Subject: Robot arm for our palletising cells

We install palletising cells in other firms' packing halls, run them ourselves and pay for every repair. We need a six-axis collaborative robot arm that works beside people without a fence. We would take 600 a year.

It must carry 25 kg, gripper included, to 1,500 mm from the base's centre line with the tool pointing straight down. Base, shoulder and elbow should turn at 110°/s or faster, the wrist axes at 180°/s. Base and wrist need at least 300° each way. Repeatability: ±0.1 mm. Two fitters bring it in on a lifting trolley, so keep it under 70 kg.

The halls are dusty and get hosed down: IP65, and no cable outside the arm. It has to pass ISO 10218-1. If power fails it must hold its load, and our technician must be able to move it without power. He must also be able to change a failed drive on site with hand tools.

It has to fit what we own:
- Pedestal: six M10 bolts on a 210 mm circle, with two 8 mm dowels on the same circle, midway between bolts.
- Grippers: six M6 screws on a 50 mm circle, a 63 mm boss, a 31.5 mm recess and a 6 mm dowel; an 8-pin M8 plug, 24 V, 3 A continuous.
- Cabinet: 48 V DC, 625 W mean, 60 A peak, CAN and two safety stop lines, all in one M32 plug.

This is a premium machine. Downtime costs us more than the purchase does, though price still counts.

We assume you have what firms in your trade have: machining, grinding, sheet metal and welding, an assembly hall with test rigs, and suppliers for forgings, extrusions, castings, plastics, rubber, heat treatment, coatings, electronics and drive components.

## Design

**What the shoulder has to hold**

The payload weighs 25 × 9.81 = 245 N. The worst case that the brief asks for is the arm level and stretched out with the tool down. I choose 744 mm from shoulder to elbow, 622 mm from elbow to wrist, and 128 mm more to the tool's axis: 1,494 mm from the shoulder axis. The tool also stands 172 mm to the side of the base, so from the base's centre line the reach is √(1,494² + 172²) = 1,504 mm.

At the shoulder the payload makes 245 × 1.494 = 366 Nm. I estimate the arm's own weight at another 235 Nm, so J2 holds about 600 Nm. The elbow holds 245 × 0.75 = 184 Nm of payload, about 260 Nm in all. J4 holds about 48 Nm at its worst angle, with the load's centre at the tool face.

**Three wrist joints alike, and links side by side**

A wrist whose three axes meet in one point is easier to calculate, but its drives then sit back in the forearm and work through shafts and bevel gears, with the cables squeezed past them. I take an offset wrist of three identical joints instead. It costs some self-collision. In return, 600 arms need 1,800 of one housing and one drive, and the operator stocks one spare for three axes.

The upper arm runs 219 mm beside the base axis, and the elbow bend brings the forearm back to 44 mm. That leaves 175 − 75.5 − 47.5 = 52 mm between the plain tubes, so the elbow folds until the wrist, which reaches back out to 172 mm, comes up against the upper arm. Software limits stop it short of that; there are no hard stops. So I specify these limits as safety-rated, and set them to leave the 120 mm that ISO 13854 gives an arm caught between wrist and upper arm, which costs some reach near the base. Nearer the elbow the tubes still cross 52 mm apart, like scissors; there contact sensing has to spare a caught arm, which is to be tested; if it can't, a deeper elbow bend must widen the gap to 120 mm.

**The drives**

A planetary gearbox with 3 arcminutes of play would let the tool wander 1.3 mm at 1,494 mm. The brief allows ±0.1 mm, so every joint gets a strain wave reducer with its own crossed roller bearing. Its hollow centre also gives the cables a way through.

| Joints | Reducer | Mean / repeated peak | Motor, lasting, at the joint |
|---|---|---|---|
| J1, J2 | 170 mm, 160:1 | 586 / 841 Nm | 5.2 × 161 × 0.8 = 670 Nm |
| J3 | 142 mm, 120:1 | 281 / 459 Nm | 3.2 × 121 × 0.8 = 310 Nm |
| J4 to J6 | 90 mm, 100:1 | 64 / 107 Nm | 0.9 × 101 × 0.8 = 73 Nm |

The arm's next smaller reducer fails at J2 and at J3: the elbow's reducer peaks at 459 Nm where J2 holds 600, and the wrist's at 107 Nm where J3 holds 260. J1's bearing takes 849 Nm of tilting. It sees about 600 Nm at rest, but J2's peak of 841 Nm uses 99% of that, before the arm's sideways offset is counted. That leaves no margin.

The motors are frameless kits on hollow shafts. J2 at 125°/s means 3,354 rpm, where the winding gives 39 V of back EMF, so 48 V still drives it. A 20-bit encoder on each output resolves 2π × 1,494 / 2²⁰ = 0.009 mm at the tool.

For the brake I compare a pin that drops into a star wheel with a spring-applied friction disc. The pin is cheaper, but a stop from full speed hits the gear hard. The disc slips: at J2, 5.5 × 161 / 0.8 = 1,107 Nm, under the reducer's momentary 1,530 Nm. Without any help from gear friction it still holds 5.5 × 161 = 886 Nm. A stop at 1,107 Nm does tilt J1's bearing past its 849 Nm, so that has to be tested. J1 and J2 share a reducer, which needs a bearing rated above 1,107 Nm plus the offset's part; it may lengthen both housings, and whether a supplier can fit it within 170 mm across has to be checked. The model that follows doesn't have this bearing yet, nor the brakes' hand releases and the tool board's heat path that the check below calls for; all three hold up its release.

**Seams that open with two screws**

The operator changes drives on site, so this joint matters most. A ring of screws that a key can reach must stand outside the 182 mm barrel, which makes a flange over 200 mm across at each shoulder seam. I use a split V-clamp inside the barrel's outline. Its two M5 screws, at 8 kN each, press the faces together with 66 kN. Friction then carries 66 × 0.15 × 63 mm = 620 Nm, and the seam stays shut to about 2,100 Nm of bending. Two dowels take the rest of the torque. One stands in a reamed hole and the other in a slot, so the scatter in their distance does no harm, and they are not opposite each other, so the seam closes one way only.

Eight seams need 16 clamp halves. They are turned from 7075-T6, but at the wrist, where the ring is only 6.6 mm wide, from 42CrMo4.

**Housings and tubes**

Each housing is a T: the drive slides in at the front, a neighbouring link joins at the side port, and a cap closes the rear. At 600 to 1,800 a year, gravity die casting in A356-T6 with a sand core pays for its moulds, and the seats, bores, rims and port faces are machined. The base and the elbow bend are gravity die cast too; the base stands 124 mm high to the seam's shoulder, on a 240 mm foot. When J2's brake slips, the foot's most loaded bolt sees 4 × 1,107 / (6 × 0.21) = 3.5 kN.

The links between are turned 6061 tubes. The upper one, 151 mm outside and 141 inside, carries the same 1,107 Nm at about 14 MPa, so stiffness sets its size: a 100 mm tube with the same wall bends 3.6 times as much. The forearm tube is 95 mm outside and 86 inside. The tubes butt on shoulders and are bonded to spigots. The worst bond, at the elbow bend, sees 484 Nm / (π × 51.5² × 30) = 1.9 MPa when J3's brake slips; how it lasts in warmth and damp has to be tested. A dowel and six screws under a rubber band hold each lap while it cures, and if the bond should ever fail: each screw at the bend then takes 4 × 484 / (6 × 0.103) = 3.1 kN, about half of what shears an M4 of class 12.9.

Caps are moulded in PC-ABS, and seam rings and bands in NBR. Cartridges, rear plates and output flanges are turned. Motor shafts and cable tubes are turned and ground, and encoder plates are laser cut. Some cut edges on base, housings and tool end are drawn sharp and could cut a hand or a glove, so their drawings call for them to be broken by 0.3 mm, by hand and before any coating. Reducers, motor kits, brakes, encoders, bearings, seals and connectors are bought.

**Cables inside a turning joint**

Cables outside would snag and are ruled out. Two power wires and one data cable run from board to board through a ground steel tube in each joint: 4 mm² to the elbow, 1.5 mm² beyond. Nothing grips them in the joint, so a full turn spreads over 250 to 500 mm. The data cable carries both stop lines. On each drive board either line shuts off the gate drivers and lets the brake close, with no firmware between.

**Building and repairing it**

Each drive is built and run in on the bench, then slid into its housing and held by twelve screws. The tubes are bonded in fixtures that keep each link's two joint axes parallel. Then the arm is clamped together from the base up, with the harness threaded at each seam. Each seam ring is slipped over a neighbour before its seam closes, and is drawn into place at the end, when caps and bands go on.

To change a drive, the technician supports the arm, takes off the cap, pulls the plugs, rolls the seam ring aside, opens the clamp and removes the twelve screws. The screw heads stand outside the output flange, so the drive comes out whole. Two longer screws in its own threads jack it free.

**Check against the brief**

- Payload: missed by J1's bearing, which has no margin at J2's peak and is loaded past its rating when J2's brake slips in a stop; the stronger one has still to be found and tested. Gears and motors meet it by estimate over a palletising cycle, where J2's mean is about 230 Nm. Held still at full stretch, J2's 600 Nm is 2 to 3% over its reducer's mean of 586 Nm, though under the motor's 670.
- Load centre: with the load's centre 200 mm ahead of the face, J4 sees up to 245 × √(0.128² + 0.325²) = 86 Nm from the payload. That is over its 64 Nm mean and under its 107 Nm peak, so such moves must be short. Where the operator's loads have their centre is still to be asked.
- Reach: met, 1,504 mm with the arm level.
- Speed: met by calculation, at 125°/s for base and shoulder, 150 for the elbow and 210 for the wrist.
- Travel: met for each joint by itself, 360° each way at base and wrist. With the tool pointing back toward the forearm, J4 can't make the full turn, and the safety-rated limits stop it. Cable life is to be tested.
- Repeatability: to be tested.
- Mass: I specify 58 kg, and my sum of the pieces is nearer 60. Both are under 70; to be weighed.
- IP65 and ISO 10218-1, contact sensing and safety-rated limits included: to be tested. At full stretch J1 swings the tool at 2.18 × 1.504 = 3.3 m/s, and with 25 kg on it contact sensing alone can't spare a person: the cell needs a safety scanner that slows the arm when someone is near, at a cost in cycle time. The operator hasn't agreed to that yet.
- Supply: not shown. The heaviest lift takes an estimated 55 A of 60, which is too close for an estimate: the current has to be measured, and the lift slowed if it goes over. The 625 W mean is to be tested.
- Holding without power: met by calculation, with no help from gear friction. J2's brake holds 886 Nm against 600, J3's 3.2 × 121 = 387 against 260, and J4's 1 × 101 = 101 against 48, or about 90 with the load's centre 200 mm out.
- Moving without power: missed for someone pinned, and to be tested for the technician. Two release screws, reached through holes in each drive board, free the brake. The cap must come off first, which takes time, and I don't yet know how hard the gears are to push round. That is too slow for someone pinned, and the arm can fall once J2's screws are turned in: each brake needs a spring-return hand release under a sealed plug in its cap, one more opening to keep tight. Its room beside drive board and harness has to be checked, and someone must hold the arm up while J2's is pulled.
- Drive change with hand tools: met by the layout. The joint's zero must be set again afterwards, and the time is to be tested.
- Pedestal and gripper interfaces: met as drawn, with six 11 mm holes and two 8 mm dowel holes on 210 mm, and six M6 threads on 50 mm, a 63 mm boss, a 31.5 mm recess, a 6 mm dowel hole and an 8-pin M8 socket.
- Cabinet interface: the M32 socket is drawn, but the plug's pin layout has to come from the operator.
- Tool supply, 24 V at 3 A continuous: missed. I estimate the tool board's converter at 190 °C, where 150 is allowed. It needs a path for its heat before that current can be promised as lasting. A metal block must lead it into the tool flange, whose warmth to the touch has to be worked out.
- Cost: not costed; made and bought pieces have to be priced before release.

design.py (build123d, millimetres) builds the pieces and their assembly, and ends with product, the parts list, where each made piece names the folder of its shop programs. Its other words: bodies: what moves as one, the first standing still; joins: how the copies of a body hold; joints: a tree, each at 0 in the pose drawn; couples: gears, screws, belts and cables; cables: drawn only; order: each copy with the way it comes from, and how far; show: about six seconds of the product at work; stands: false if it is held, hung or bolted down; mounted: what a wall, door or bench holds; carries: the load of its use; yearly: how many are made in a year; spec: the ratings, loads, sizes and flows of such a product; drives: what moves each axis; tools: tool points with their payload. Part 1 of 3:

FILE: design.py
"""Six-axis collaborative arm, 25 kg payload, 1500 reach.

Each joint is a T-shaped casting with a drive slid in from the front: strain wave reducer, frameless motor, spring-applied brake, two encoders
and a drive board round a cable tube. The drive's output flange stands on two dowels on the next link, and a split V-clamp under a rubber ring
draws the two faces together. In a housing z is the joint's axis, toward the cap, and x points out through the side port.
"""
import math
from collections import defaultdict, namedtuple
from functools import cache

from build123d import *


# ---- Axes
SHOULDER_HEIGHT, UPPER_ARM, FOREARM, WRIST_OFFSET, TOOL_LENGTH = 235, 744, 622, 172, 125
BASE_TURN = 20
POSE = {"J1": -110, "J2": -45, "J3": -90.5, "J4": 44.5, "J5": 85, "J6": 0}
TURN = 360

# ---- Shop sizes
FIT = 0.05  # play of a pilot, off the shaft
BOND, LAP_BOND = 0.06, 0.1  # play of a glued seat, and of a link tube's lap
SEAT_PLAY, SHAFT_GRIP = 0.03, 0.01  # a ball bearing's housing is H7 and bonded, since warm aluminium lets go of a press fit; its shaft is k5
END_FLOAT = 0.2  # behind a motor's rear bearing, so closing the cartridge doesn't press the two bearings together
STRETCH = 0.01  # rings and bands are drawn as moulded, so much under their seats; fitted, they stand flush
LEAD_IN = 0.5
# Socket head screws are of class 12.9. Every screw goes in with medium thread locker; on the radial ones it also seals thread and cone.
DRILL_POINT = 118
PITCH = {2: 0.4, 2.5: 0.45, 3: 0.5, 4: 0.7, 5: 0.8, 6: 1}
CLEARANCE = {2: 2.4, 2.5: 2.9, 3: 3.4, 4: 4.5, 5: 5.5, 6: 6.6, 10: 11}
HEAD = {2: 3.8, 2.5: 4.5, 3: 5.5, 4: 7, 5: 8.5, 6: 10}  # ISO 4762
KEY = {2: 1.5, 2.5: 2, 3: 2.5, 4: 3, 5: 4, 6: 5}
COUNTERBORE = {2.5: 5, 3: 6.5, 4: 8, 5: 10, 6: 11}
SUNK_HEAD, SUNK_BELOW = 2.24, 0.15  # ISO 10642 head per d; its depth under a round face
PILLAR_FLATS, PILLAR_STUD = {2.5: 4.5, 3: 5.5}, {2.5: 5, 3: 6}


class Sizes:
    """A set of named sizes."""

    def __init__(self, **sizes):
        self.__dict__.update(sizes)


# ---- The rear of a drive: shaft, brake, encoders and board, in two sizes. Heights count from the end of the motor cartridge.
MAIN = Sizes(
    name="Main", shaft_bore=30, seal=(45, 52, 4), front_bearing=(45, 58, 7), rotor_seat=43, rear_bearing=(40, 52, 7), flats=38, ring_seat=37,
    hub_screw=(3, 12), hub_circle=38.5, hub_web=6, tube=(25, 22), tube_seal=(25, 32, 4), tube_bearing=(25, 32, 4), plate=5, boss=57,
    brake=(90, 20), brake_plates=(3, 3, 3), brake_circle=82, release_circle=70, brake_watts=20, ring_at=26.5, ring=(54, 5), reader_at=49,
    board_at=33, board_d=116, board_hole=33, board_flat=55, pillar=3, pillar_circle=98, upper_pillar=15, encoder=(48, 10), encoder_circle=41,
    sink_from=36, sink_width=60, sink_span=50, pad=42, notch=16, leads_at=49, socket_at=50, motor_at=31, thermistor_at=38,
    motor_plug=(8, 21, 20), phase_pitch=6.5, phase_pin=3.5, phase_wire=3.4, power_plug=(8.2, 15.6, 22), power_pitch=7.2, power_pin=4.5, wire=3.6)
WRIST = Sizes(
    name="Wrist", shaft_bore=19, seal=(30, 37, 4), front_bearing=(30, 42, 7), rotor_seat=28, rear_bearing=(25, 37, 7), flats=23.4, ring_seat=23,
    hub_screw=(2.5, 8), hub_circle=25, hub_web=4, tube=(15, 13), tube_seal=(15, 21, 3), tube_bearing=(15, 21, 4), plate=4, boss=40.5,
    brake=(57, 15), brake_plates=(2.5, 2, 2), brake_circle=51, release_circle=45, brake_watts=10, ring_at=20.5, ring=(34, 4), reader_at=32,
    board_at=27, board_d=75, board_hole=22, board_flat=35.5, pillar=2.5, pillar_circle=64, upper_pillar=12, encoder=(32, 8), encoder_circle=27,
    sink_from=23.5, sink_width=43, sink_span=35, pad=28, notch=11, leads_at=31, socket_at=32, motor_at=20, thermistor_at=23.5,
    motor_plug=(5.2, 13.5, 15), phase_pitch=3.5, phase_pin=1.9, phase_wire=1.8, power_plug=(5.2, 10.2, 17), power_pitch=5, power_pin=2.7, wire=2.6)
BOARD, ENCODER_PLATE, ENCODER_ARM, SMALL_SCREW, PLATE_THREAD = 1.6, 2, 7, 2, 5  # the last: how far the screws of brake and heat sink enter the rear plate
PAD, PAD_GAP, SINK_CLEAR = 1, 0.8, 0.5  # the thermal pad and the gap that it fills; from the heat sink to the brake
BRAKE_GAP, KEY_HOLE = 0.15, 4  # the armature's stroke; the board's holes over the brake's release screws
PILLAR_START, PLATE_SCREW_START, BRIDGE_ANGLE, RELEASE_ANGLE, LEADS_ANGLE = 45, 60, 105, 15, 225  # the board has a flat for leads at the bridge, and one at LEADS_ANGLE
READER_ANGLE, READER_SPAN, READER_FOOT = 212, 14, -0.5
SIGNAL_PLUG_HEIGHT, SIGNAL_PITCH = 7.3, 1.25  # JST GH, mated


def drive_sockets(k):
    """Radius, angle, side and kind: all stand on top of the board, where a finger reaches them once the cap is off. Plugs of one size have one pin-out."""
    rim = {"port data": (26, 6), "axis data": (0, 6), "port power": (333, "power"), "axis power": (307, "power"), "output encoder": (267, 5), "brake": (246, 3), "motor encoder": (200, 5)}
    return {**{name: (k.socket_at, angle, 1, kind) for name, (angle, kind) in rim.items()},
            "motor": (k.motor_at, BRIDGE_ANGLE, 1, "motor"), "thermistor": (k.thermistor_at, BRIDGE_ANGLE + 38, 1, 2)}


# ---- Joints
SLANT, CAP_TILT = 21, 7.5  # of a housing's rim and of its cap's top
PORT_TAPER, PORT_WEB, CORED = 2, 8, 2  # the web carries a port's lip, and thickens outward; what a sand core leaves for boring
FLANK, CLAMP_PLAY, SEAM_PILOT, LIP_EDGE = 15, 0.2, 4, 0.2  # of a V-clamp: its greased flanks, and its play to each side of the gap; the pilot in a throat
SLOT_PLAY, SLOT_TRAVEL = 0.02, 0.25  # of a seam's second dowel in its slot: across, and along to each side
SEAM_PLAY, INDEX_PLAY = 0.1, 0.1  # of a seam's pilot, beside the dowels that locate it; of the dowel that clocks a drive, beside the pilot that centres it
CAP_WALL, CAP_DRAFT, CORE_DRAFT, BEAD, BEAD_HEIGHT, CAP_FLOOR = 2.4, 0.7, 1.1, 1.4, 3, 2.5
GASKET, GASKET_GAP, FOAM, REBATE = 1, 0.8, 3, 1.2  # flat rubber and the gap that it fills; the foam of caps and base cover, which fills that gap and a rebate
LIP, LIP_HEIGHT, LIP_BEND = 1.2, 1.6, 0.5  # of a seam ring: each lip leans out at 45 degrees, and is drawn unbent
PILOT, SKIRT_GAP, SPOT_DEPTH = 2, 0.4, 1


def joint_size(**sizes):
    """A joint's sizes, with the heights of its stack, from the output to the motor's rear."""
    j = Sizes(**sizes)
    j.neck = j.reducer - 1
    j.z_shoulder = -j.front - j.seam
    j.z_flange = j.z_shoulder + j.seam / 2
    j.z_spline = j.z_flange + j.flange
    j.z_bearing = j.z_spline + j.spline_width
    j.z_flex = j.z_bearing + j.bearing_width
    j.z_cartridge = j.z_flex + j.flex_flange
    j.z_seat = j.z_cartridge + j.cartridge_flange
    j.z_floor = j.z_seat - j.floor_drop  # of the motor's room; at the elbow it is sunk into the cartridge's flange, as the cap leaves no room behind
    j.z_stator = j.z_floor + 2 + j.end_turns
    j.z_rear = j.z_stator + j.stack + j.end_turns + 1 + PILOT
    j.z_encoder = j.z_rear + j.kit.board_at + BOARD + j.kit.upper_pillar
    return j


# A clamp's screws are drawn to 8, 5.2 and 3 kN. That presses the faces together with 66, 43 and 25 kN, so they stay shut to 2100, 1100 and 400 N m of bending
# and bear 600, 320 and 120 N m of torque by friction; the two dowels bear the reducer's momentary torque on their own.
LARGE = joint_size(
    name="Large", kit=MAIN, r=91, front=99, seam=12, port=108, blend=12, rim=63,
    cap_top=117, cap_dome=10, cap_edge=16, cap_circle=160, cap_screws=6, cap_screw=3, cap_recess=8.5, cap_sink=6,
    throat=108, waist=137, lip=143, lip_root=3.7, pin=(8, 20), pin_depth=12, clamp_screw=(5, 25), clamp_at=78.5, clamp_seat=10, clamp_bore=9, slit=4,
    wall=5, screws=12, screw=6, dowel=(4, 12), bore=148, seat_ring=20, mount_screw=50, keep_screw=(4, 30), flange=12, flange_screw=35, cord=1.5,
    reducer=170, mount_circle=158, spline=135, spline_circle=122, spline_width=17, bearing_width=30, flex_flange=4, flex=102, ratio=160,
    cartridge=144, cartridge_flange=6, floor_drop=0, nose=61, plate_screw=4, stator=130, air_gap=84, stack=38, end_turns=8, slots=18)
ELBOW = joint_size(
    name="Elbow", kit=MAIN, r=75.5, front=77, seam=10, port=84, blend=8, rim=54,
    cap_top=82, cap_dome=2, cap_edge=5, cap_circle=132, cap_screws=6, cap_screw=3, cap_recess=8, cap_sink=3.5,
    throat=86, waist=113, lip=118, lip_root=3.1, pin=(6, 16), pin_depth=9, clamp_screw=(4, 20), clamp_at=65.3, clamp_seat=8, clamp_bore=7.5, slit=3,
    wall=4.5, screws=12, screw=5, dowel=(3, 10), bore=124, seat_ring=16, mount_screw=40, keep_screw=(3, 25), flange=9, flange_screw=25, cord=1.5,
    reducer=142, mount_circle=132, spline=110, spline_circle=100, spline_width=14, bearing_width=24, flex_flange=4, flex=82, ratio=120,
    cartridge=120, cartridge_flange=5, floor_drop=4, nose=65, plate_screw=2.5, stator=110, air_gap=74, stack=24, end_turns=5, slots=18)
SMALL = joint_size(
    name="Wrist", kit=WRIST, r=48, port=63, blend=10, rim=35,
    front=58, seam=7,
    cap_top=72, cap_dome=3, cap_edge=9, cap_circle=84, cap_screws=4, cap_screw=2.5, cap_recess=7, cap_sink=6,
    throat=52, waist=70.4, lip=74, lip_root=2.2, pin=(4, 12), pin_depth=7, clamp_screw=(3, 12), clamp_at=40.9, clamp_seat=5.5, clamp_bore=5.8, slit=3,
    wall=4, screws=12, screw=3, dowel=(2.5, 8), bore=78, seat_ring=13, mount_screw=30, keep_screw=(2.5, 20), flange=6.5, flange_screw=16, cord=1,
    reducer=90, mount_circle=84, spline=70, spline_circle=62, spline_width=8.5, bearing_width=17.5, flex_flange=3, flex=51, ratio=100,
    cartridge=77, cartridge_flange=4, floor_drop=0, nose=45, plate_screw=2.5, stator=68, air_gap=44, stack=14, end_turns=4, slots=12)

# ---- Base
FOOT, FOOT_HEIGHT, CONE_TOP, POCKET_FLOOR, POCKET_RADIUS, POCKET_START = 240, 27, 95, 28, 10.5, 30
BASE_HEIGHT = SHOULDER_HEIGHT + LARGE.z_shoulder
FOOT_CIRCLE, FOOT_BOLTS, FOOT_BOLT = 210, 6, 10
FOOT_DOWEL, BASE_BORE, GASKET_STEP, COVER, COVER_RECESS, COVER_CIRCLE, COVER_SHEET = 8, 172, 180, 194, 7, 186, 2
INLET_HEIGHT, INLET_FACE, INLET_THREAD, INLET_PITCH, INLET_SPOT = 44, 102, 32, 1.5, 52  # the spot face takes a box spanner of 36

# ---- Tubes: lengths along each count from the axis of the joint before it
UPPER_D, UPPER_BAND, UPPER_LIP, UPPER_FLARE = 151, 143, 150, 184
ELBOW_BAND, FORE_D, BEND_D, BEND_REACH, BEND_BAND, FORE_LIP, FORE_FLARE, WRIST_BAND = 24, 95, 115, 89, 19, 118, 146, 19
BEND_WAIST, BEND_BULGE = 66, 8
UPPER_BORE, FORE_BORE, BEND_WALL, BAND, CLIP_DEPTH = 141, 86, 4.5, 1.5, 90  # a cable clip stands so far inside each end of a tube
# A tube butts on a shoulder and is bonded to its spigot with toughened epoxy, which the peak torques load to 1.8 MPa at most.
# One radial dowel clocks it, and a row of screws under the band holds it while the bond cures, and if that should ever fail.
Lap = namedtuple("Lap", "outside d wall length row screw")  # the tube's outside and bore; the spigot's wall and length; from the tube's end to the screws
SHOULDER_LAP, ELBOW_LAP = Lap(LARGE.neck, 142, 6, 40, 11, (5, 20)), Lap(UPPER_D - 2 * BAND, 142, 6, 36, 12, (4, 10))
BEND_LAP, WRIST_LAP = Lap(BEND_D - 2 * BAND - 1, 103, 6, 30, 9.5, (4, 10)), Lap(FORE_D - 2, 87, 4, 30, 5, (3, 8))
LAP_SCREWS, LAP_DOWEL = 6, 4
Coupling = namedtuple("Coupling", "joint lap bore web collar cord")  # its web ends so far from the port's shoulder; the tube butts on its collar; the cord of its O-ring
UPPER_COUPLING, FORE_COUPLING = Coupling(LARGE, SHOULDER_LAP, 98, 19, 150, 2), Coupling(SMALL, WRIST_LAP, 44, 12, 92, 1.5)
COLLAR, COUPLING_PILOT, GROOVE_FROM = 3, 7, 2  # from the clamp's gap to the tube's end; the pilot, and from its end to the O-ring's groove
ARM_OFFSET = LARGE.port - LARGE.z_shoulder
FORE_OFFSET = WRIST_OFFSET - SMALL.port + SMALL.z_shoulder
BEND_DROP = ARM_OFFSET + ELBOW.z_shoulder - FORE_OFFSET
UPPER_START, FORE_END = LARGE.seam + COLLAR, SMALL.seam + COLLAR  # a tube's end, from the shoulder of its port

# ---- Tool end: depths count from the shoulder of its seam
ADAPTER, LENS, TOOL_FACE = 11.5, 7, 53.5
TOOL_BOSS, TOOL_RECESS, TOOL_CIRCLE, TOOL_THREAD, TOOL_HOLES, TOOL_DOWEL, TOOL_DEPTH = 63, 31.5, 50, 6, 6, 6, 6.2  # boss, recess, circle and dowel of ISO 9409-1-50
TOOL_END = TOOL_LENGTH + SMALL.z_shoulder
PORT_DEPTH, BUTTON_DEPTH, BUTTON_ANGLE, PORT_THREAD, PORT_SPOT = 43.5, 37, -28, 8, 12
TOOL_CAVITY, TOOL_FLOOR, LENS_BORE, STRIP_SEAT, ADAPTER_SCREW, ADAPTER_SINK, ADAPTER_PIN = 56, 45, 88, 84, (3, 16), 5.5, 28
ADAPTER_SCREWS = 8  # the LED strip's lead passes between two of them
LENS_STEP, LENS_PLAY = 1.8, 0.6  # a step centres the lens
TOOL_BOARD, TOOL_PILLAR, TOOL_PILLAR_CIRCLE, TOOL_PILLAR_START, STRIP_ANGLE, STRIP_DEPTH = 54, 18, 44, 60, 202.5, 14.5
TOOL_SOCKETS = {"power": (1.5, 0, 1, "power"), "data": (8, 180, 1, 6), "strip": (21, STRIP_ANGLE, 1, 4),  # radius, angle, side, kind
                "tool": (18, 180, -1, 15), "bus": (18, 0, -1, 4), "button": (20, -42, -1, 2)}


# ================================================================ helpers
def sin(a):
    return math.sin(math.radians(a))


def cos(a):
    return math.cos(math.radians(a))


def tan(a):
    return math.tan(math.radians(a))


FLIP = Rot(180, 0, 0)
ON_BASE = (Align.CENTER, Align.CENTER, Align.MIN)


def around(circle, count, start=0, z=0, flip=False):
    """Places on a bolt circle; a hole or screw there points down, or up if flipped."""
    return [Rot(0, 0, start + 360 * i / count) * Pos(circle / 2, 0, z) * (FLIP if flip else Pos()) for i in range(count)]


def radial(d, count, z, start=None):
    """Places round a cylinder; a hole or screw there points at the axis."""
    start = 180 / count if start is None else start
    return [Rot(0, 0, start + 360 * i / count) * Pos(d / 2, 0, z) * Rot(0, 90, 0) for i in range(count)]


def half_section(*corners):
    """The half section of a turned piece, from corners (diameter, z); a third number chamfers the corner, or rounds it if negative."""
    with BuildSketch(Plane.XZ) as section:
        with BuildLine():
            Polyline(*[(c[0] / 2, c[1]) for c in corners], close=True)
        make_face()
        for d, z, size in (c for c in corners if len(c) == 3):
            corner = section.vertices().sort_by_distance((d / 2, z, 0))[0]
            chamfer(corner, size) if size > 0 else fillet(corner, -size)
    return section.sketch


def turned(*corners):
    with BuildPart() as body:
        revolve(half_section(*corners), Axis.Z)
    return body.part


def ring(outside, inside, height, z=0):
    return turned((inside, z), (outside, z), (outside, z + height), (inside, z + height))


Drilling = namedtuple("Drilling", "d depth tap tap_depth pitch sink counterbore ream", defaults=(0, 0, 0, 0, None, 0))


def tapped(d, engaged):
    """A blind thread for a screw that enters so far."""
    p = PITCH[d]
    return Drilling(round(d - p, 2), round(engaged + 3.5 * p + 0.2, 1), d, round(engaged + 1.5 * p + 0.1, 1), p)


def tapped_through(d, wall, pitch=None):
    p = pitch or PITCH[d]
    return Drilling(round(d - p, 2), round(wall + 3.5 * p + 0.2, 1), d, round(wall + 2 * p, 1), p)


def cleared(d, wall, **more):
    return Drilling(CLEARANCE[d], wall + 0.5, **more)


def countersunk(d, wall):
    return cleared(d, wall + 0.5, sink=round(SUNK_HEAD * d + 2 * SUNK_BELOW, 2))


def reamed(d, depth):
    return Drilling(d, depth + 1, ream=depth)


@cache
def hole_shape(h):
    """What drill, tap, countersink and counterbore take away, from z = 0 down."""
    if h.tap:
        mouth = [(h.tap, 1), (h.tap, -h.tap_depth), (h.d, -h.tap_depth)]
    elif h.sink:
        mouth = [(h.sink + 2, 1), (h.d, (h.d - h.sink) / 2)]
    elif h.counterbore:
        mouth = [(h.counterbore[0], 1), (h.counterbore[0], -h.counterbore[1]), (h.d, -h.counterbore[1])]
    else:
        mouth = [(h.d, 1)]
    return turned((0, mouth[0][1]), *mouth, (h.d, -h.depth), (0, -h.depth - h.d / 2 / tan(DRILL_POINT / 2)))


def drill(holes):
    """Cuts a table of (drilling, places) from the part that is being built."""
    for hole, spots in holes:
        with Locations(spots):
            add(hole_shape(hole), mode=Mode.SUBTRACT)


def flared(before, d0, z0, d1, z1, after, ogee):
    """The half section of a tube whose outside flares in arcs from (d0, z0) down to (d1, z1): one hollow arc, or an ogee."""
    with BuildSketch(Plane.XZ) as section:
        with BuildLine():
            Polyline(*[(d / 2, z) for d, z in ((d1, z1), *after, *before, (d0, z0))])
            middle = ((d0 + d1) / 4, (z0 + z1) / 2) if ogee else (d0 / 2, z0)
            TangentArc((d1 / 2, z1), middle, tangent=(0, -1))
            if ogee:
                TangentArc((d0 / 2, z0), middle, tangent=(0, 1))
        make_face()
    return section.sketch


# ================================================================ seams (z = 0 on the shoulder of a socket; the two faces meet in the middle of the gap)
def socket_corners(j):
    """From the shoulder over the lip, before its groove is cut, to the mouth of the throat."""
    return [(j.lip, 0), (j.lip, j.seam / 2, LIP_EDGE), (j.throat, j.seam / 2, LEAD_IN)]


def socket(j):
    return turned((j.throat, -2), (j.lip, -2), *socket_corners(j)[1:])


def seam_face(j, frame=Pos()):
    return frame * Pos(0, 0, j.seam / 2)


def flank_height(j, d):
    """From the mating face to the flank of a lip, at a diameter."""
    return j.lip_root - (d - j.waist) / 2 * tan(FLANK)


def cut_lip(j, face):
    """The groove behind a lip, for the clamp's cheek; the lip lies on the +z side of its face."""
    with Locations(face):
        add(turned((j.waist, j.lip_root), (j.lip + 1, flank_height(j, j.lip + 1)), (j.lip + 1, j.seam / 2), (j.waist, j.seam / 2)), mode=Mode.SUBTRACT)


def pin_places(j, frame=Pos()):
    """Two dowels that don't stand opposite each other, so a seam goes together one way only."""
    return [frame * Rot(0, 0, angle) * Pos(j.spline_circle / 2, 0, 0) for angle in (180 / j.screws, 180 - 180 / j.screws)]


Slot = namedtuple("Slot", "width depth spot")


def pin_slot(j, depth, spot):
    """The first dowel enters a reamed hole, and the second a slot that points at it: the flanks clock the seam, and the dowels' distance may scatter."""
    return Slot(j.pin[0] + SLOT_PLAY, depth, spot)


def cut_slot(slot):
    """From its place down; it lies along x, as the line between the dowels does."""
    with BuildSketch(Plane(slot.spot.position, x_dir=(1, 0, 0), z_dir=Plane(slot.spot).z_dir)) as section:
        SlotCenterToCenter(2 * SLOT_TRAVEL, slot.width)
    extrude(section.sketch, -slot.depth, mode=Mode.SUBTRACT)


def socket_holes(j, frame=Pos()):
    return reamed(j.pin[0], j.pin_depth), pin_places(j, seam_face(j, frame))


def clamp_sizes(j):
    """Half its width, its bore, and the root of its groove."""
    return j.seam / 2 - CLAMP_PLAY, j.waist + 0.6, j.lip + 0.8


def clamp_ring(j):
    """Its groove bears on the flanks only; z = 0 on the mating faces."""
    side, bore, root = clamp_sizes(j)
    groove = [(d, flank_height(j, d)) for d in (bore, root)]
    return turned((bore, -side, LIP_EDGE), (j.neck, -side, LIP_EDGE), (j.neck, side, LIP_EDGE), (bore, side, LIP_EDGE), *groove, *[(d, -z) for d, z in groove[::-1]])


def clamp_seat(j):
    return Pos(j.clamp_at, j.clamp_seat, 0) * Rot(-90, 0, 0)


def clamp_pocket(j):
    """The counterbore for a screw's head, and a smaller one that takes off the feather edge where that breaks out."""
    return (j.clamp_bore, clamp_seat(j)), (j.clamp_screw[0] + 1, clamp_seat(j) * Pos(j.clamp_bore / 2, 0, 0))


def clamp_holes(j):
    (d, length), ends = j.clamp_screw, [Pos(side * j.clamp_at, j.slit / 2, 0) * Rot(90, 0, 0) for side in (1, -1)]
    return [(cleared(d, j.clamp_seat - j.slit / 2), ends[:1]), (tapped(d, length - j.clamp_seat - j.slit / 2), ends[1:])]


def clamp_half(j):
    """Two alike make a clamp: each has the head of one screw and the thread for the other."""
    with BuildPart() as part:
        add(clamp_ring(j))
        split(bisect_by=Plane.ZX.offset(j.slit / 2))
        for d, spot in clamp_pocket(j):
            with Locations(spot):
                Cylinder(d / 2, j.r, align=ON_BASE, mode=Mode.SUBTRACT)
        drill(clamp_holes(j))
    return part.part


def make_large_clamp_half():
    return clamp_half(LARGE)


def make_elbow_clamp_half():
    return clamp_half(ELBOW)


def make_wrist_clamp_half():
    return clamp_half(SMALL)


# ================================================================ laps of the link tubes (z = 0 on a tube's end, +z into the tube)
def spigot(lap):
    outside, inside = lap.d - LAP_BOND, lap.d - 2 * lap.wall
    return turned((inside, -2), (outside, -2), (outside, lap.length, 1), (inside, lap.length, LEAD_IN))


def spigot_holes(lap, frame):
    outside = lap.d - LAP_BOND
    return [(tapped_through(lap.screw[0], lap.wall), [frame * p for p in radial(outside, LAP_SCREWS, lap.row)]), (reamed(LAP_DOWEL, lap.wall + 1), [frame * radial(outside, 1, lap.row)[0]])]


def tube_holes(lap, frame):
    wall = (lap.outside - lap.d) / 2
    return [(countersunk(lap.screw[0], wall), [frame * p for p in radial(lap.outside, LAP_SCREWS, lap.row)]), (reamed(LAP_DOWEL, wall + 1), [frame * radial(lap.outside, 1, lap.row)[0]])]


# ================================================================ housings and caps
def port_frame(j):
    return Plane((j.port, 0, 0), x_dir=(0, 0, 1), z_dir=(1, 0, 0)).location


def rim_plane(j, lift=0):
    return Plane((0, 0, j.rim + lift), x_dir=(cos(SLANT), 0, sin(SLANT)), z_dir=(-sin(SLANT), 0, cos(SLANT)))


def port_throat(j):
    return ELBOW_LAP.d - 2 * ELBOW_LAP.wall if j is ELBOW else j.throat


def cap_height(j, x, y):
    """The top of a cap: a shallow dome, tilted up toward the port."""
    radius = j.r**2 / (2 * j.cap_dome)
    return j.cap_top - radius * cos(CAP_TILT) + math.sqrt(radius**2 - (x - radius * sin(CAP_TILT)) ** 2 - y**2)


def cap_posts(j):
    """For each cap screw: its angle, the height of its seat in the cap."""
    posts = []
    for i in range(j.cap_screws):
        angle = 360 * (i + 0.5) / j.cap_screws
        x, y = round(j.cap_circle / 2 * cos(angle), 3), round(j.cap_circle / 2 * sin(angle), 3)
        seat = round(2 * (cap_height(j, x, y) - j.cap_sink)) / 2
        pillar = 5 * math.ceil((seat - CAP_FLOOR - (j.rim + x * tan(SLANT) - 2.5)) / 5)
        posts.append((angle, seat, pillar, seat - CAP_FLOOR - pillar))
    return posts


def lug_width(j):
    return 9 if j.cap_screw == 3 else 6


@cache
def tee(j):
    """Barrel and side port, blended, and longer than the housing at all three ends."""
    more = 45
    with BuildPart() as body:
        with Locations((0, 0, -j.front - more)):
            Cylinder(j.r, j.front + j.rim + 2 * more + j.r * tan(SLANT), rotation=(0, 0, 180), align=ON_BASE)
        with Locations(Rot(0, 90, 0)):
            Cone(j.r - PORT_TAPER, j.r + PORT_TAPER * more / j.port, j.port + more, align=ON_BASE)
        fillet(body.edges().filter_by(GeomType.BSPLINE), j.blend)
    return body.part


@cache
def housing_room(j, stock=0):
    """The inside of a housing, open at its three ends; with stock, as the sand core leaves it. The elbow's short port stays as cored behind its spigot."""
    inside, more, sleeve_top, cored = 2 * (j.r - j.wall), 45, j.z_seat + j.seat_ring, CORED if j is ELBOW else stock
    skirt, bore, throat = j.reducer + SKIRT_GAP - 2 * stock, j.bore - 2 * stock, port_throat(j) - 2 * cored
    step, top = (inside - 2 * PORT_TAPER - port_throat(j)) / 4, j.rim + j.r * tan(SLANT) + more
    with BuildPart() as room:
        with Locations(port_frame(j)):
            add(turned((0, -j.port), (inside - 2 * PORT_TAPER - 1, -j.port), (inside - 2 * PORT_TAPER, -PORT_WEB - step, -5), (throat, cored / 2 - PORT_WEB), (throat, more), (0, more)))
        add(turned((0, -j.front - more), (2 * j.r, -j.front - more), (2 * j.r, sleeve_top - 2, -3), (j.bore + 4, sleeve_top - 0.5), (0, sleeve_top - 0.5)), mode=Mode.SUBTRACT)
        add(turned((0, -j.front - more), (skirt, -j.front - more), (skirt, j.z_seat - stock, *[-2] * (stock > 0)), (bore, j.z_seat - stock), (bore, sleeve_top - 0.5),
                   (inside, sleeve_top + 1, -2.5), (inside, top), (0, top)))
        for angle, _, _, lug in cap_posts(j):
            with Locations(Rot(0, 0, angle) * Pos(j.cap_circle / 2, 0, lug + SPOT_DEPTH)):
                add(cap_lug(j), mode=Mode.SUBTRACT)
    return room.part


@cache
def cap_lug(j):
    """A lug on the inside wall, for a cap's pillar."""
    reach = j.r - 1.5 - j.cap_circle / 2
    with BuildPart() as lug:
        with BuildSketch():
            Circle(lug_width(j) / 2)
            Rectangle(reach, lug_width(j), align=(Align.MIN, Align.CENTER))
        extrude(amount=-(PILLAR_STUD[j.cap_screw] + 5 + SPOT_DEPTH))
    return lug.part


def seat_holes(j):
    engaged = j.mount_screw - (j.z_seat - j.z_bearing - 1)
    return [(tapped(j.screw, engaged), around(j.mount_circle, j.screws, 0, j.z_seat, flip=True)),
            (reamed(j.dowel[0], 2 * j.dowel[0]), around(j.mount_circle, 1, 180 + 180 / j.screws, j.z_seat, flip=True))]


def lug_holes(j):
    return [(tapped(j.cap_screw, PILLAR_STUD[j.cap_screw]), [Rot(0, 0, angle) * Pos(j.cap_circle / 2, 0, lug) for angle, _, _, lug in cap_posts(j)])]


def port_holes(j):
    return spigot_holes(ELBOW_LAP, port_frame(j)) if j is ELBOW else [socket_holes(j, port_frame(j))]


def lug_spot(j):
    return 10 if j.cap_screw == 3 else 6.5


def housing(j):
    with BuildPart() as part:
        add(tee(j))
        split(bisect_by=Plane.XY.offset(-j.front))
        split(bisect_by=rim_plane(j), keep=Keep.BOTTOM)
        split(bisect_by=Plane.YZ.offset(j.port), keep=Keep.BOTTOM)
        add(housing_room(j), mode=Mode.SUBTRACT)
        with Locations(port_frame(j)):
            if j is ELBOW:
                Cylinder(port_throat(j) / 2, 2 * CORED, mode=Mode.SUBTRACT)
            add(spigot(ELBOW_LAP) if j is ELBOW else socket(j))
        if j is not ELBOW:
            cut_lip(j, seam_face(j, port_frame(j)) * FLIP)
        for d, z in ((j.reducer + SKIRT_GAP, -j.front), (j.bore, j.z_seat)):
            with Locations((0, 0, z)):
                Cone(d / 2 + LEAD_IN, d / 2 - LEAD_IN, 2 * LEAD_IN, align=ON_BASE, mode=Mode.SUBTRACT)
        with Locations(lug_holes(j)[0][1]):
            Cylinder(lug_spot(j) / 2, 30, align=ON_BASE, mode=Mode.SUBTRACT)
        drill(seat_holes(j) + lug_holes(j) + port_holes(j))
    return part.part


@cache
def cap_body(j, inset):
    """A cap's drafted wall and domed top as one solid, inset from the outside; it runs on below the rim."""
    low, radius = j.rim - j.r * tan(SLANT) - 10, j.r**2 / (2 * j.cap_dome)
    height = j.cap_top + 30 - low
    with BuildPart() as body:
        with Locations((0, 0, low)):
            Cone(j.r + 0.3 - inset, j.r + 0.3 - inset - height * tan(CORE_DRAFT if inset else CAP_DRAFT), height, align=ON_BASE)
        with Locations((radius * sin(CAP_TILT), 0, j.cap_top - radius * cos(CAP_TILT))):
            Sphere(radius - inset, rotation=(90, 0, 0), mode=Mode.INTERSECT)
        fillet(body.faces().filter_by(GeomType.SPHERE)[0].edges(), j.cap_edge - inset)
    return body.part


def cap_seats(j, drop=0):
    return [Rot(0, 0, angle) * Pos(j.cap_circle / 2, 0, seat - drop) for angle, seat, _, _ in cap_posts(j)]


CAP_LIFT = GASKET_GAP / cos(SLANT)


@cache
def keyhole(width, draft):
    """A drafted bar with a round end that runs outward: a screw's recess in a cap's edge, or the boss under it."""
    with BuildPart() as bar:
        with BuildSketch():
            Circle(width / 2)
            Rectangle(16, width, align=(Align.MIN, Align.CENTER))
        extrude(amount=22, taper=-draft)
    return bar.part


@cache
def cap_outside(j):
    """What the mould's cavity forms: wall, top, bead, screw recesses and holes."""
    with BuildPart() as body:
        add(cap_body(j, 0))
        split(bisect_by=rim_plane(j, CAP_LIFT + 1))
        for r, lift in ((j.r + BEAD, 0), (j.r + BEAD - 0.04, BEAD_HEIGHT - 0.5), (j.r - 1.2, BEAD_HEIGHT + 1.5)):
            with BuildSketch(rim_plane(j, CAP_LIFT + lift)):
                Ellipse(r / cos(SLANT), r)
        loft(ruled=True)
        with Locations(cap_seats(j)):
            add(keyhole(j.cap_recess - 0.5, 1.2), mode=Mode.SUBTRACT)
            Cylinder(CLEARANCE[j.cap_screw] / 2, CAP_FLOOR, align=(Align.CENTER, Align.CENTER, Align.MAX), mode=Mode.SUBTRACT)
    return body.part


@cache
def cap_room(j):
    """What the mould's core forms: the gasket's rebate and the inside, less the screw bosses, which join the wall."""
    with BuildPart() as room:
        with Locations((0, 0, j.rim)):
            Cylinder(gasket_radii(j)[0] + 0.1, 2 * j.r)
        split(bisect_by=rim_plane(j, CAP_LIFT + REBATE / cos(SLANT)), keep=Keep.BOTTOM)
        add(cap_body(j, CAP_WALL))
        with Locations(cap_seats(j, CAP_FLOOR)):
            add(keyhole(j.cap_recess + 3, 1.5), mode=Mode.SUBTRACT)
    return room.part


def cap(j):
    with BuildPart() as part:
        add(cap_outside(j))
        add(cap_room(j), mode=Mode.SUBTRACT)
    return part.part


def gasket_radii(j):
    return j.r + 0.1, j.r - 3.1


def gasket(j):
    """Self-adhesive closed-cell foam, squeezed a third between rim and cap."""
    outside, inside = gasket_radii(j)
    with BuildPart() as part:
        with BuildSketch():
            Ellipse(outside / cos(SLANT), outside)
            Ellipse(inside / cos(SLANT), inside, mode=Mode.SUBTRACT)
        extrude(amount=FOAM)
    return part.part


def as_moulded(*diameters):
    return [d - round(STRETCH * min(diameters), 1) for d in diameters]


def seam_ring(j):
    """Sits on the clamp and seals outside it. Like a V-ring's, its lips bend: one on the shoulder, one greased on the skirt of the turning housing."""
    outside, bore = as_moulded(2 * j.r, j.neck)
    root = outside - 2 * (LIP_HEIGHT + LIP_BEND)
    side = [(bore, LIP_HEIGHT), (root - 2 * LIP, LIP_HEIGHT), (outside - 2 * LIP, -LIP_BEND), (outside, -LIP_BEND), (root, LIP_HEIGHT, -0.3), (outside, LIP_HEIGHT)]
    with BuildPart() as part:
        revolve(half_section(*side, *[(d, j.seam - z, *edge) for d, z, *edge in side[::-1]]), Axis.Z)
    return part.part


def band(outside, inside, width):
    with BuildPart() as part:
        revolve(half_section((inside, 0), (outside, 0), (outside, width), (inside, width)), Axis.Z)
    return part.part


def make_large_housing():
    return housing(LARGE)


def make_elbow_housing():
    return housing(ELBOW)


def make_wrist_housing():
    return housing(SMALL)


def make_large_cap():
    return cap(LARGE)


def make_elbow_cap():
    return cap(ELBOW)


def make_wrist_cap():
    return cap(SMALL)


def make_large_gasket():
    return gasket(LARGE)


def make_elbow_gasket():
    return gasket(ELBOW)


def make_wrist_gasket():
    return gasket(SMALL)


def make_large_seam_ring():
    return seam_ring(LARGE)


def make_elbow_seam_ring():
    return seam_ring(ELBOW)


def make_wrist_seam_ring():
    return seam_ring(SMALL)


def make_shoulder_band():
    return band(*as_moulded(2 * LARGE.r, LARGE.neck), UPPER_BAND - LARGE.port)


def make_elbow_band():
    return band(*as_moulded(UPPER_D + 2, ELBOW_LAP.outside), ELBOW_BAND)


def make_bend_band():
    return band(*as_moulded(BEND_D + 1, BEND_LAP.outside), BEND_BAND)


def make_wrist_band():
    outside, over_tube, over_neck = as_moulded(2 * SMALL.r + 1, WRIST_LAP.outside, SMALL.neck)
    with BuildPart() as part:
        revolve(half_section((over_neck, 0), (outside, 0), (outside, WRIST_BAND), (over_tube, WRIST_BAND), (over_tube, SMALL.seam), (over_neck, SMALL.seam)), Axis.Z)
    return part.part


# ================================================================ base
def foot_holes():
    return [(cleared(FOOT_BOLT, POCKET_FLOOR), around(FOOT_CIRCLE, FOOT_BOLTS, POCKET_START, flip=True)),
            (reamed(FOOT_DOWEL, 10), around(FOOT_CIRCLE, 2, 60, flip=True)),
            (tapped(3, 6), around(COVER_CIRCLE, FOOT_BOLTS, 0, COVER_RECESS, flip=True))]


INLET = Pos(INLET_FACE, 0, INLET_HEIGHT) * Rot(0, 90, 0)


def inlet_holes():
    return [(tapped_through(INLET_THREAD, INLET_FACE - BASE_BORE / 2 + 1, INLET_PITCH), [INLET])]


def base_socket_holes():
    return [socket_holes(LARGE, Pos(0, 0, BASE_HEIGHT))]


@cache
def base_blank():
    neck, step = [(d, z + BASE_HEIGHT, *edge) for d, z, *edge in socket_corners(LARGE)], COVER_RECESS + GASKET_GAP + REBATE
    return turned((COVER + 1, 0, LEAD_IN), (FOOT, 0, 1), (FOOT, FOOT_HEIGHT, -45), (2 * LARGE.r, CONE_TOP, -80), (2 * LARGE.r, BASE_HEIGHT), *neck,
                  (LARGE.throat, BASE_HEIGHT - PORT_WEB), (BASE_BORE - 4, BASE_HEIGHT - 3 * PORT_WEB), (BASE_BORE, CONE_TOP - 20),
                  (BASE_BORE, step), (GASKET_STEP, step), (GASKET_STEP, COVER_RECESS), (COVER + 1, COVER_RECESS))


def bolt_pockets(stock=0):
    """Round-cornered, and open to the outside."""
    with BuildSketch(Plane.XY.offset(POCKET_FLOOR + stock)) as pockets:
        with PolarLocations(FOOT_CIRCLE / 2 + (40 - POCKET_RADIUS) * math.sqrt(2), FOOT_BOLTS, POCKET_START):
            RectangleRounded(80 - 2 * stock, 80 - 2 * stock, POCKET_RADIUS - stock, rotation=45)
    return pockets.sketch


def make_base():
    with BuildPart() as part:
        add(base_blank())
        cut_lip(LARGE, seam_face(LARGE, Pos(0, 0, BASE_HEIGHT)) * FLIP)
        extrude(bolt_pockets(), BASE_HEIGHT, mode=Mode.SUBTRACT)
        with Locations(INLET):
            Cylinder(INLET_SPOT / 2, 30, align=ON_BASE, mode=Mode.SUBTRACT)
        drill(foot_holes() + inlet_holes() + base_socket_holes())
    return part.part


def make_base_cover():
    """Closes the base from below."""
    with BuildPart() as part:
        with BuildSketch():
            Circle(COVER / 2)
            with PolarLocations(COVER_CIRCLE / 2, FOOT_BOLTS):
                Circle(CLEARANCE[3] / 2, mode=Mode.SUBTRACT)
        extrude(amount=COVER_SHEET)
    return part.part


def make_base_gasket():
    """Closed-cell foam in a step inside the screws, squeezed a third when the cover seats on the metal."""
    return band(GASKET_STEP - 1, BASE_BORE, FOAM)


# ================================================================ tubes and elbow bend (a tube's z = 0 is the shoulder that it starts from)
UPPER_LENGTH, FORE_LENGTH = UPPER_ARM - LARGE.port - ELBOW.port, FOREARM - BEND_REACH - SMALL.port


def tube_ends(start, end):
    return Pos(0, 0, start), Pos(0, 0, end) * FLIP


UPPER_LAPS = list(zip((SHOULDER_LAP, ELBOW_LAP), tube_ends(UPPER_START, UPPER_LENGTH)))
FORE_LAPS = list(zip((BEND_LAP, WRIST_LAP), tube_ends(0, FORE_LENGTH - FORE_END)))


def lap_holes(laps):
    return [row for lap, end in laps for row in tube_holes(lap, end)]


def lap_bore(lap, end, way):
    """From a tube's end down its socket, which is 1 deeper than the spigot."""
    return [(lap.d + 2 * LEAD_IN, end), (lap.d, end + way * LEAD_IN), (lap.d, end + way * (lap.length + 1))]


@cache
def upper_tube_blank():
    end, groove, lip = UPPER_LENGTH, ELBOW_LAP.outside, UPPER_BAND - LARGE.port
    near, far = lap_bore(SHOULDER_LAP, UPPER_START, 1), lap_bore(ELBOW_LAP, end, -1)
    elbow_end = [(UPPER_D, end - ELBOW_BAND), (groove, end - ELBOW_BAND), (groove, end), *far, (UPPER_BORE, far[-1][1])]
    shoulder_end = [(UPPER_BORE, near[-1][1]), *near[::-1], (LARGE.neck, UPPER_START), (LARGE.neck, lip), (2 * LARGE.r - 1, lip)]
    with BuildPart() as body:
        revolve(flared(shoulder_end, 2 * LARGE.r - 1, UPPER_LIP - LARGE.port, UPPER_D, UPPER_FLARE - LARGE.port, elbow_end, ogee=False), Axis.Z)
    return body.part


def make_upper_arm_tube():
    with BuildPart() as part:
        add(upper_tube_blank())
        drill(lap_holes(UPPER_LAPS))
    return part.part


@cache
def fore_tube_blank():
    end, step, groove = FORE_LENGTH - FORE_END, FORE_LENGTH - WRIST_BAND, BEND_LAP.outside
    near, far = lap_bore(BEND_LAP, 0, 1), lap_bore(WRIST_LAP, end, -1)
    wrist_end = [(FORE_D, step), (WRIST_LAP.outside, step), (WRIST_LAP.outside, end), *far, (FORE_BORE, far[-1][1])]
    elbow_end = [(FORE_BORE, FORE_FLARE - BEND_REACH - 6), *near[::-1], (groove, 0), (groove, BEND_BAND), (BEND_D - 1, BEND_BAND)]
    with BuildPart() as body:
        revolve(flared(elbow_end, BEND_D - 1, FORE_LIP - BEND_REACH - 4, FORE_D, FORE_FLARE - BEND_REACH, wrist_end, ogee=True), Axis.Z)
    return body.part


def make_forearm_tube():
    with BuildPart() as part:
        add(fore_tube_blank())
        drill(lap_holes(FORE_LAPS))
    return part.part


def coupling_slot(j):
    return pin_slot(j, j.pin[1] - j.pin_depth + 0.5, pin_places(j, seam_face(j))[1] * FLIP)


def coupling_holes(c):
    j = c.joint
    return [(reamed(j.pin[0], coupling_slot(j).depth), [pin_places(j, seam_face(j))[0] * FLIP]), *spigot_holes(c.lap, Pos(0, 0, j.seam + COLLAR))]


def coupling_groove(c):
    """Root, start and width: the O-ring is squeezed a fifth, and fills three quarters."""
    return c.joint.throat - 1.6 * c.cord, c.joint.seam / 2 - COUPLING_PILOT + GROOVE_FROM, round(1.35 * c.cord, 1)


@cache
def coupling_blank(c):
    j, outside, inside = c.joint, c.lap.d - LAP_BOND, c.lap.d - 2 * c.lap.wall
    face, collar, tube = j.seam / 2, j.seam + 0.3, j.seam + COLLAR
    nose, end = face - COUPLING_PILOT, tube + c.lap.length
    return turned((c.bore, nose, LEAD_IN), (j.throat - SEAM_PLAY, nose, LEAD_IN), (j.throat - SEAM_PLAY, face), (j.lip, face, LIP_EDGE), (j.lip, collar), (c.collar, collar, LIP_EDGE), (c.collar, tube, LIP_EDGE),
                  (outside, tube), (outside, end, 1), (inside, end, LEAD_IN), (inside, c.web, -1), (c.bore, c.web, LEAD_IN))


def coupling(c):
    """Bonded into a link tube, it gives that the lip and pilot of an output flange, so a housing's port takes either."""
    root, start, width = coupling_groove(c)
    with BuildPart() as part:
        add(coupling_blank(c))
        cut_lip(c.joint, seam_face(c.joint))
        add(ring(c.joint.throat + 1, root, width, start), mode=Mode.SUBTRACT)
        drill(coupling_holes(c))
        cut_slot(coupling_slot(c.joint))
    return part.part


def make_upper_arm_coupling():
    return coupling(UPPER_COUPLING)


def make_forearm_coupling():
    return coupling(FORE_COUPLING)


BEND_OUTLET = Plane((BEND_REACH, 0, -BEND_DROP), x_dir=(0, 0, -1), z_dir=(1, 0, 0)).location
BEND_STEPS, BEND_MOUTH = 8, 58  # steps between the sections of the loft; the way's radius behind the socket's web


def bend_radius(t):
    """Outside radius along the bend, t from 0 at the elbow's seam to 1 at the forearm."""
    return ELBOW.r * (1 - t) * (1 - 2 * t) + BEND_WAIST * 4 * t * (1 - t) + BEND_D / 2 * t * (2 * t - 1)


def bend_loft(radii):
    with BuildPart() as body:
        for i, r in enumerate(radii):
            a = 90 * i / BEND_STEPS
            bulge = BEND_BULGE * sin(2 * a) ** 2
            centre = (BEND_REACH * (1 - cos(a)) - bulge * cos(a), 0, -BEND_DROP * sin(a) - bulge * sin(a))
            with BuildSketch(Plane(centre, x_dir=(cos(a), 0, sin(a)), z_dir=(sin(a), 0, -cos(a)))):
                Circle(r)
        loft()
    return body.part


@cache
def bend_skin():
    return bend_loft([bend_radius(i / BEND_STEPS) for i in range(BEND_STEPS + 1)])


def bend_bores():
    """The cored way's radius at the socket and at the spigot."""
    return ELBOW.throat / 2 - CORED, BEND_LAP.d / 2 - BEND_LAP.wall - CORED


@cache
def bend_room():
    """The cored way through the bend: an even wall that thickens under the spigot, and to a web under the socket."""
    first, last = bend_bores()
    even = [bend_radius(i / BEND_STEPS) - BEND_WALL for i in range(BEND_STEPS + 1)]
    with BuildPart() as room:
        add(bend_loft([BEND_MOUTH, (BEND_MOUTH + even[1]) / 2 + 1, even[2] - 1, *even[3:-2], (last + even[-2]) / 2 + 2, last]))
        add(ring(2 * ELBOW.r, 2 * first, PORT_WEB + 1, -PORT_WEB), mode=Mode.SUBTRACT)
    return room.part


def bend_holes():
    return [socket_holes(ELBOW), *spigot_holes(BEND_LAP, BEND_OUTLET)]


def make_elbow_bend():
    with BuildPart() as part:
        add(bend_skin())
        add(bend_room(), mode=Mode.SUBTRACT)
        with Locations((0, 0, -PORT_WEB - 1)):
            Cylinder(ELBOW.throat / 2, PORT_WEB + 2, align=ON_BASE, mode=Mode.SUBTRACT)
        add(socket(ELBOW))
        cut_lip(ELBOW, seam_face(ELBOW) * FLIP)
        with Locations(BEND_OUTLET):
            Cylinder(BEND_LAP.d / 2 - BEND_LAP.wall, 2 * CORED, mode=Mode.SUBTRACT)
            add(spigot(BEND_LAP))
        drill(bend_holes())
    return part.part

# ================================================================ tool end (z = 0 on the shoulder of its seam, the tool toward -z)
def adapter_holes():
    """The seam's two dowels run on through the adapter, and clock the tool flange."""
    thick, d = ADAPTER + SMALL.seam / 2, ADAPTER_SCREW[0]
    return [(cleared(d, thick, counterbore=(COUNTERBORE[d], ADAPTER_SINK)), around(SMALL.spline_circle, ADAPTER_SCREWS, 0, SMALL.seam / 2)),
            (reamed(SMALL.pin[0], thick + 0.5), pin_places(SMALL, seam_face(SMALL)))]


@cache
def adapter_blank():
    pilot = TOOL_CAVITY - FIT
    return turned((SMALL.throat, -ADAPTER - 1.5), (pilot, -ADAPTER - 1.5, LEAD_IN), (pilot, -ADAPTER), (2 * SMALL.r, -ADAPTER), (2 * SMALL.r, 0), *socket_corners(SMALL))


def make_tool_adapter():
    """Clamped to the last joint's output flange; a pilot centres the tool flange on it."""
    with BuildPart() as part:
        add(adapter_blank())
        cut_lip(SMALL, seam_face(SMALL) * FLIP)
        drill(adapter_holes())
    return part.part


def make_light_lens():
    height = LENS - 2 * GASKET_GAP
    draft = 2 * height * tan(CAP_DRAFT)
    with BuildPart() as part:
        revolve(half_section((LENS_BORE, 0), (2 * SMALL.r, 0), (2 * SMALL.r - draft, height), (LENS_BORE - draft, height)), Axis.Z)
    return part.part


def make_lens_gasket():
    """Squeezed a fifth on each side of the lens."""
    return band(2 * SMALL.r - 1, LENS_BORE, GASKET)


PORT_FACE = 2 * SMALL.r - 2
TOOL_PORTS = [radial(PORT_FACE, 1, -depth, angle)[0] for angle, depth in ((180, PORT_DEPTH), (0, PORT_DEPTH), (BUTTON_ANGLE, BUTTON_DEPTH))]


def tool_face_holes():
    return [(Drilling(5, 11, TOOL_THREAD, 9, PITCH[TOOL_THREAD]), around(TOOL_CIRCLE, TOOL_HOLES, 30, -TOOL_END, flip=True)),
            (reamed(TOOL_DOWEL, TOOL_DEPTH), around(TOOL_CIRCLE, 1, 180, -TOOL_END, flip=True))]


def adapter_pin_end():
    return SMALL.seam / 2 + SMALL.pin[1] - SMALL.pin_depth - ADAPTER_PIN


def tool_rear_holes():
    (d, length), rear = ADAPTER_SCREW, Pos(0, 0, -ADAPTER)
    return [(tapped(d, length + ADAPTER_SINK - ADAPTER - SMALL.seam / 2), around(SMALL.spline_circle, ADAPTER_SCREWS, 0, -ADAPTER)),
            (reamed(SMALL.pin[0], 0.5 - ADAPTER - adapter_pin_end()), pin_places(SMALL, rear))]


def tool_inner_holes():
    return [(tapped(2.5, PILLAR_STUD[2.5]), around(TOOL_PILLAR_CIRCLE, 2, TOOL_PILLAR_START, -TOOL_FLOOR)),
            (Drilling(3, (STRIP_SEAT - TOOL_CAVITY) / 2 + 0.5), radial(STRIP_SEAT, 1, -STRIP_DEPTH, STRIP_ANGLE))]


def tool_port_holes():
    return [(Drilling(PORT_THREAD - 1, (PORT_FACE - TOOL_CAVITY) / 2 + 1, PORT_THREAD, 10, 1), TOOL_PORTS)]


@cache
def tool_flange_blank():
    lens = -ADAPTER - LENS
    return turned((0, -TOOL_END + TOOL_DEPTH), (TOOL_RECESS, -TOOL_END + TOOL_DEPTH), (TOOL_RECESS, -TOOL_END, LEAD_IN), (TOOL_BOSS - FIT / 2, -TOOL_END, LEAD_IN), (TOOL_BOSS - FIT / 2, -TOOL_FACE),
                  (2 * SMALL.r, -TOOL_FACE, 1.5), (2 * SMALL.r, lens), (LENS_BORE - LENS_PLAY, lens), (LENS_BORE - LENS_PLAY, lens + LENS_STEP), (STRIP_SEAT, lens + LENS_STEP), (STRIP_SEAT, -ADAPTER),
                  (TOOL_CAVITY, -ADAPTER, LEAD_IN), (TOOL_CAVITY, -TOOL_FLOOR), (0, -TOOL_FLOOR))


def make_tool_flange():
    with BuildPart() as part:
        add(tool_flange_blank())
        with Locations(TOOL_PORTS):
            Cylinder(PORT_SPOT / 2, 5, align=ON_BASE, mode=Mode.SUBTRACT)
        drill(tool_face_holes() + tool_rear_holes() + tool_inner_holes() + tool_port_holes())
    return part.part


def tool_board_holes():
    return around(TOOL_PILLAR_CIRCLE, 2, TOOL_PILLAR_START)


def make_tool_board():
    """Tool supply, inputs, outputs and light ring."""
    with BuildPart() as part:
        with BuildSketch():
            Circle(TOOL_BOARD / 2)
            with Locations(tool_board_holes()):
                Circle(2.7 / 2, mode=Mode.SUBTRACT)
            with Locations(pair(TOOL_SOCKETS["power"][1], TOOL_SOCKETS["power"][0], WRIST.power_pitch, 0)):
                Circle(WRIST.power_pin / 2, mode=Mode.SUBTRACT)
        extrude(amount=BOARD)
    return part.part


# ================================================================ made pieces of a drive
WEB, HUB_COLLAR, HAT_PILOT = 1.5, 5, 1.8  # between seal and bearing; the wave generator's collar round the shaft; the pilot in the flexspline
TUBE_STOP, SEAL_LEAD = 1.5, 20  # the lip that the cable tube stands on; the angle of an end that enters a seal


def hat_pilot(j):
    return j.mount_circle - 3 * j.screw


def plate_screws(j, z):
    return around((j.cartridge + j.stator) / 2, 4, PLATE_SCREW_START, z)


def plate_screw_length(j):
    return 12 if j.plate_screw == 4 else 10


def keep_screws(j, z=0):
    """Two screws hold reducer and motor together outside the housing; longer ones in their threads jack the drive out of it."""
    return around(j.mount_circle, 2, 540 / j.screws, z, flip=True)


def cartridge_front_holes(j):
    return [(cleared(j.screw, j.cartridge_flange), around(j.mount_circle, j.screws, flip=True)), (tapped_through(j.keep_screw[0], j.cartridge_flange), keep_screws(j)),
            (reamed(j.dowel[0] + INDEX_PLAY, j.cartridge_flange + 0.5), around(j.mount_circle, 1, 180 + 180 / j.screws, flip=True))]


def cartridge_rear_holes(j):
    return [(tapped(j.plate_screw, plate_screw_length(j) - j.kit.plate), plate_screws(j, j.z_rear - j.z_cartridge))]


@cache
def cartridge_blank(j):
    (_, seal, seal_width), (_, bearing, bearing_width) = j.kit.seal, j.kit.front_bearing
    flange, floor, end, stator, seat = j.cartridge_flange, j.z_floor - j.z_cartridge, j.z_rear - j.z_cartridge, j.z_stator - j.z_cartridge, j.stator + BOND
    web = floor - bearing_width
    nose = web - WEB - seal_width
    return turned((seal, nose, LEAD_IN), (j.nose, nose, LEAD_IN), (j.nose, -HAT_PILOT), (hat_pilot(j) - FIT, -HAT_PILOT, 0.3), (hat_pilot(j) - FIT, 0), (j.reducer, 0, 0.3), (j.reducer, flange, 0.3),
                  (j.bore - FIT, flange), (j.bore - FIT, flange + 6), (j.cartridge, flange + 8), (j.cartridge, end, 0.3), (seat, end, 0.3), (seat, stator), (j.stator - 3, stator),
                  (j.stator - 3, floor, -1), (bearing + SEAT_PLAY, floor, LEAD_IN), (bearing + SEAT_PLAY, web), (bearing - 4, web), (bearing - 4, web - 0.5), (seal - 3, web - 0.5), (seal - 3, web - WEB), (seal, web - WEB))


def cartridge(j):
    """Carries stator, front bearing and shaft seal, and centres the drive in its housing."""
    with BuildPart() as part:
        add(cartridge_blank(j))
        drill(cartridge_front_holes(j) + cartridge_rear_holes(j))
    return part.part


def shaft_holes(j):
    k = j.kit
    return [(tapped(k.hub_screw[0], k.hub_screw[1] - k.hub_web), around(k.hub_circle, 4, 45, flip=True))]


def shaft_steps(j):
    """From the wave generator: front bearing, collar, rotor, rear bearing, brake, encoder ring, end."""
    k, rear, collar = j.kit, j.z_rear - j.z_bearing, j.z_floor - j.z_bearing
    return collar - k.front_bearing[2], collar, j.z_stator - 1 - j.z_bearing, rear - PILOT, rear + k.plate + 1, rear + k.ring_at, rear + k.ring_at + k.ring[1]


def ground_seats(k):
    """The front bearing slides over the seal's land without scoring it."""
    return k.seal[0] - FIT, k.front_bearing[0] + SHAFT_GRIP, k.rear_bearing[0] + SHAFT_GRIP


def race(bearing):
    """Where a ball bearing's inner ring ends."""
    return bearing[0] + 0.32 * (bearing[1] - bearing[0])


@cache
def shaft_blank(j, stock=0):
    """With stock on the seal's land and the bearing seats, for the grinder. The cable tube's seal sits in its front end, and the tube's bearing in its rear end."""
    k = j.kit
    land, front, rear = (d + 2 * stock for d in ground_seats(k))
    a, b, c, d, e, f, end = shaft_steps(j)
    collar, rotor, disc, scale = round(race(k.front_bearing) - 0.2, 1), k.rotor_seat - BOND, k.rear_bearing[0] - 0.1, k.ring_seat - BOND
    (_, seal, seal_width), (_, bearing, bearing_width), lead = k.tube_seal, k.tube_bearing, 2
    return turned((seal, 0, 0.3), (k.seal[0] - 2 * lead * tan(SEAL_LEAD), 0), (land, lead), (land, a - 1), (front, a), (front, b), (collar, b), (collar, c), (rotor, c), (rotor, d, LEAD_IN),
                  (rear, d), (rear, e), (disc, flats_start(j)), (disc, f, 0.3), (scale, f), (scale, end, 0.2), (bearing + SEAT_PLAY, end, 0.2), (bearing + SEAT_PLAY, end - bearing_width),
                  (k.shaft_bore, end - bearing_width), (k.shaft_bore, seal_width), (seal, seal_width))


def flats_start(j):
    return shaft_steps(j)[4] + 1


def shaft(j):
    with BuildPart() as part:
        add(shaft_blank(j))
        with Locations(around(j.kit.flats, 2, 0, flats_start(j))):  # two flats drive the brake's disc
            Box(5, j.kit.flats, 30, align=(Align.MIN, Align.CENTER, Align.MIN), mode=Mode.SUBTRACT)
        drill(shaft_holes(j))
    return part.part


def pair(angle, radius, span, z):
    return [Rot(0, 0, angle) * Pos(radius, side * span / 2, z) for side in (1, -1)]


BRIDGE = Rot(0, 0, BRIDGE_ANGLE)  # x points at the board's bridge, its heat sink and the motor's leads
NOTCH_CORNER = 1.5


def pillar_places(k, z=0):
    return around(k.pillar_circle, 3, PILLAR_START, z)


def brake_screws(k, z=0):
    return around(k.brake_circle, 3, PILLAR_START, z)


def release_screws(k, z=0):
    return around(k.release_circle, 2, RELEASE_ANGLE, z)


def sink_screws(k, z=0, angle=BRIDGE_ANGLE):
    return pair(angle, round(math.sqrt(k.pillar_circle**2 - k.sink_span**2) / 2, 1), k.sink_span, z)


def reader_screws(k, z=0):
    return pair(READER_ANGLE, k.reader_at + READER_FOOT, READER_SPAN, z)


def notch_start(k):
    return k.leads_at - k.phase_wire / 2 - 1.2


def plate_holes(j):
    k, thick = j.kit, j.kit.plate + PILOT
    return [(cleared(j.plate_screw, k.plate), plate_screws(j, k.plate)), (tapped_through(SMALL_SCREW, thick), reader_screws(k, k.plate)),
            (tapped_through(k.pillar, thick), pillar_places(k, k.plate) + brake_screws(k, k.plate) + sink_screws(k, k.plate))]


def boss_top(k):
    return k.rear_bearing[2] - PILOT + 1


@cache
def plate_blank(j):
    k = j.kit
    _, bearing, width = k.rear_bearing
    lip = width - PILOT + END_FLOAT
    return turned((bearing + SEAT_PLAY, -PILOT, LEAD_IN), (j.stator, -PILOT, 0.3), (j.stator, 0), (j.cartridge, 0), (j.cartridge, k.plate, 0.3), (k.boss, k.plate),
                  (k.boss, boss_top(k), 0.3), (bearing - 4, boss_top(k)), (bearing - 4, lip), (bearing + SEAT_PLAY, lip))
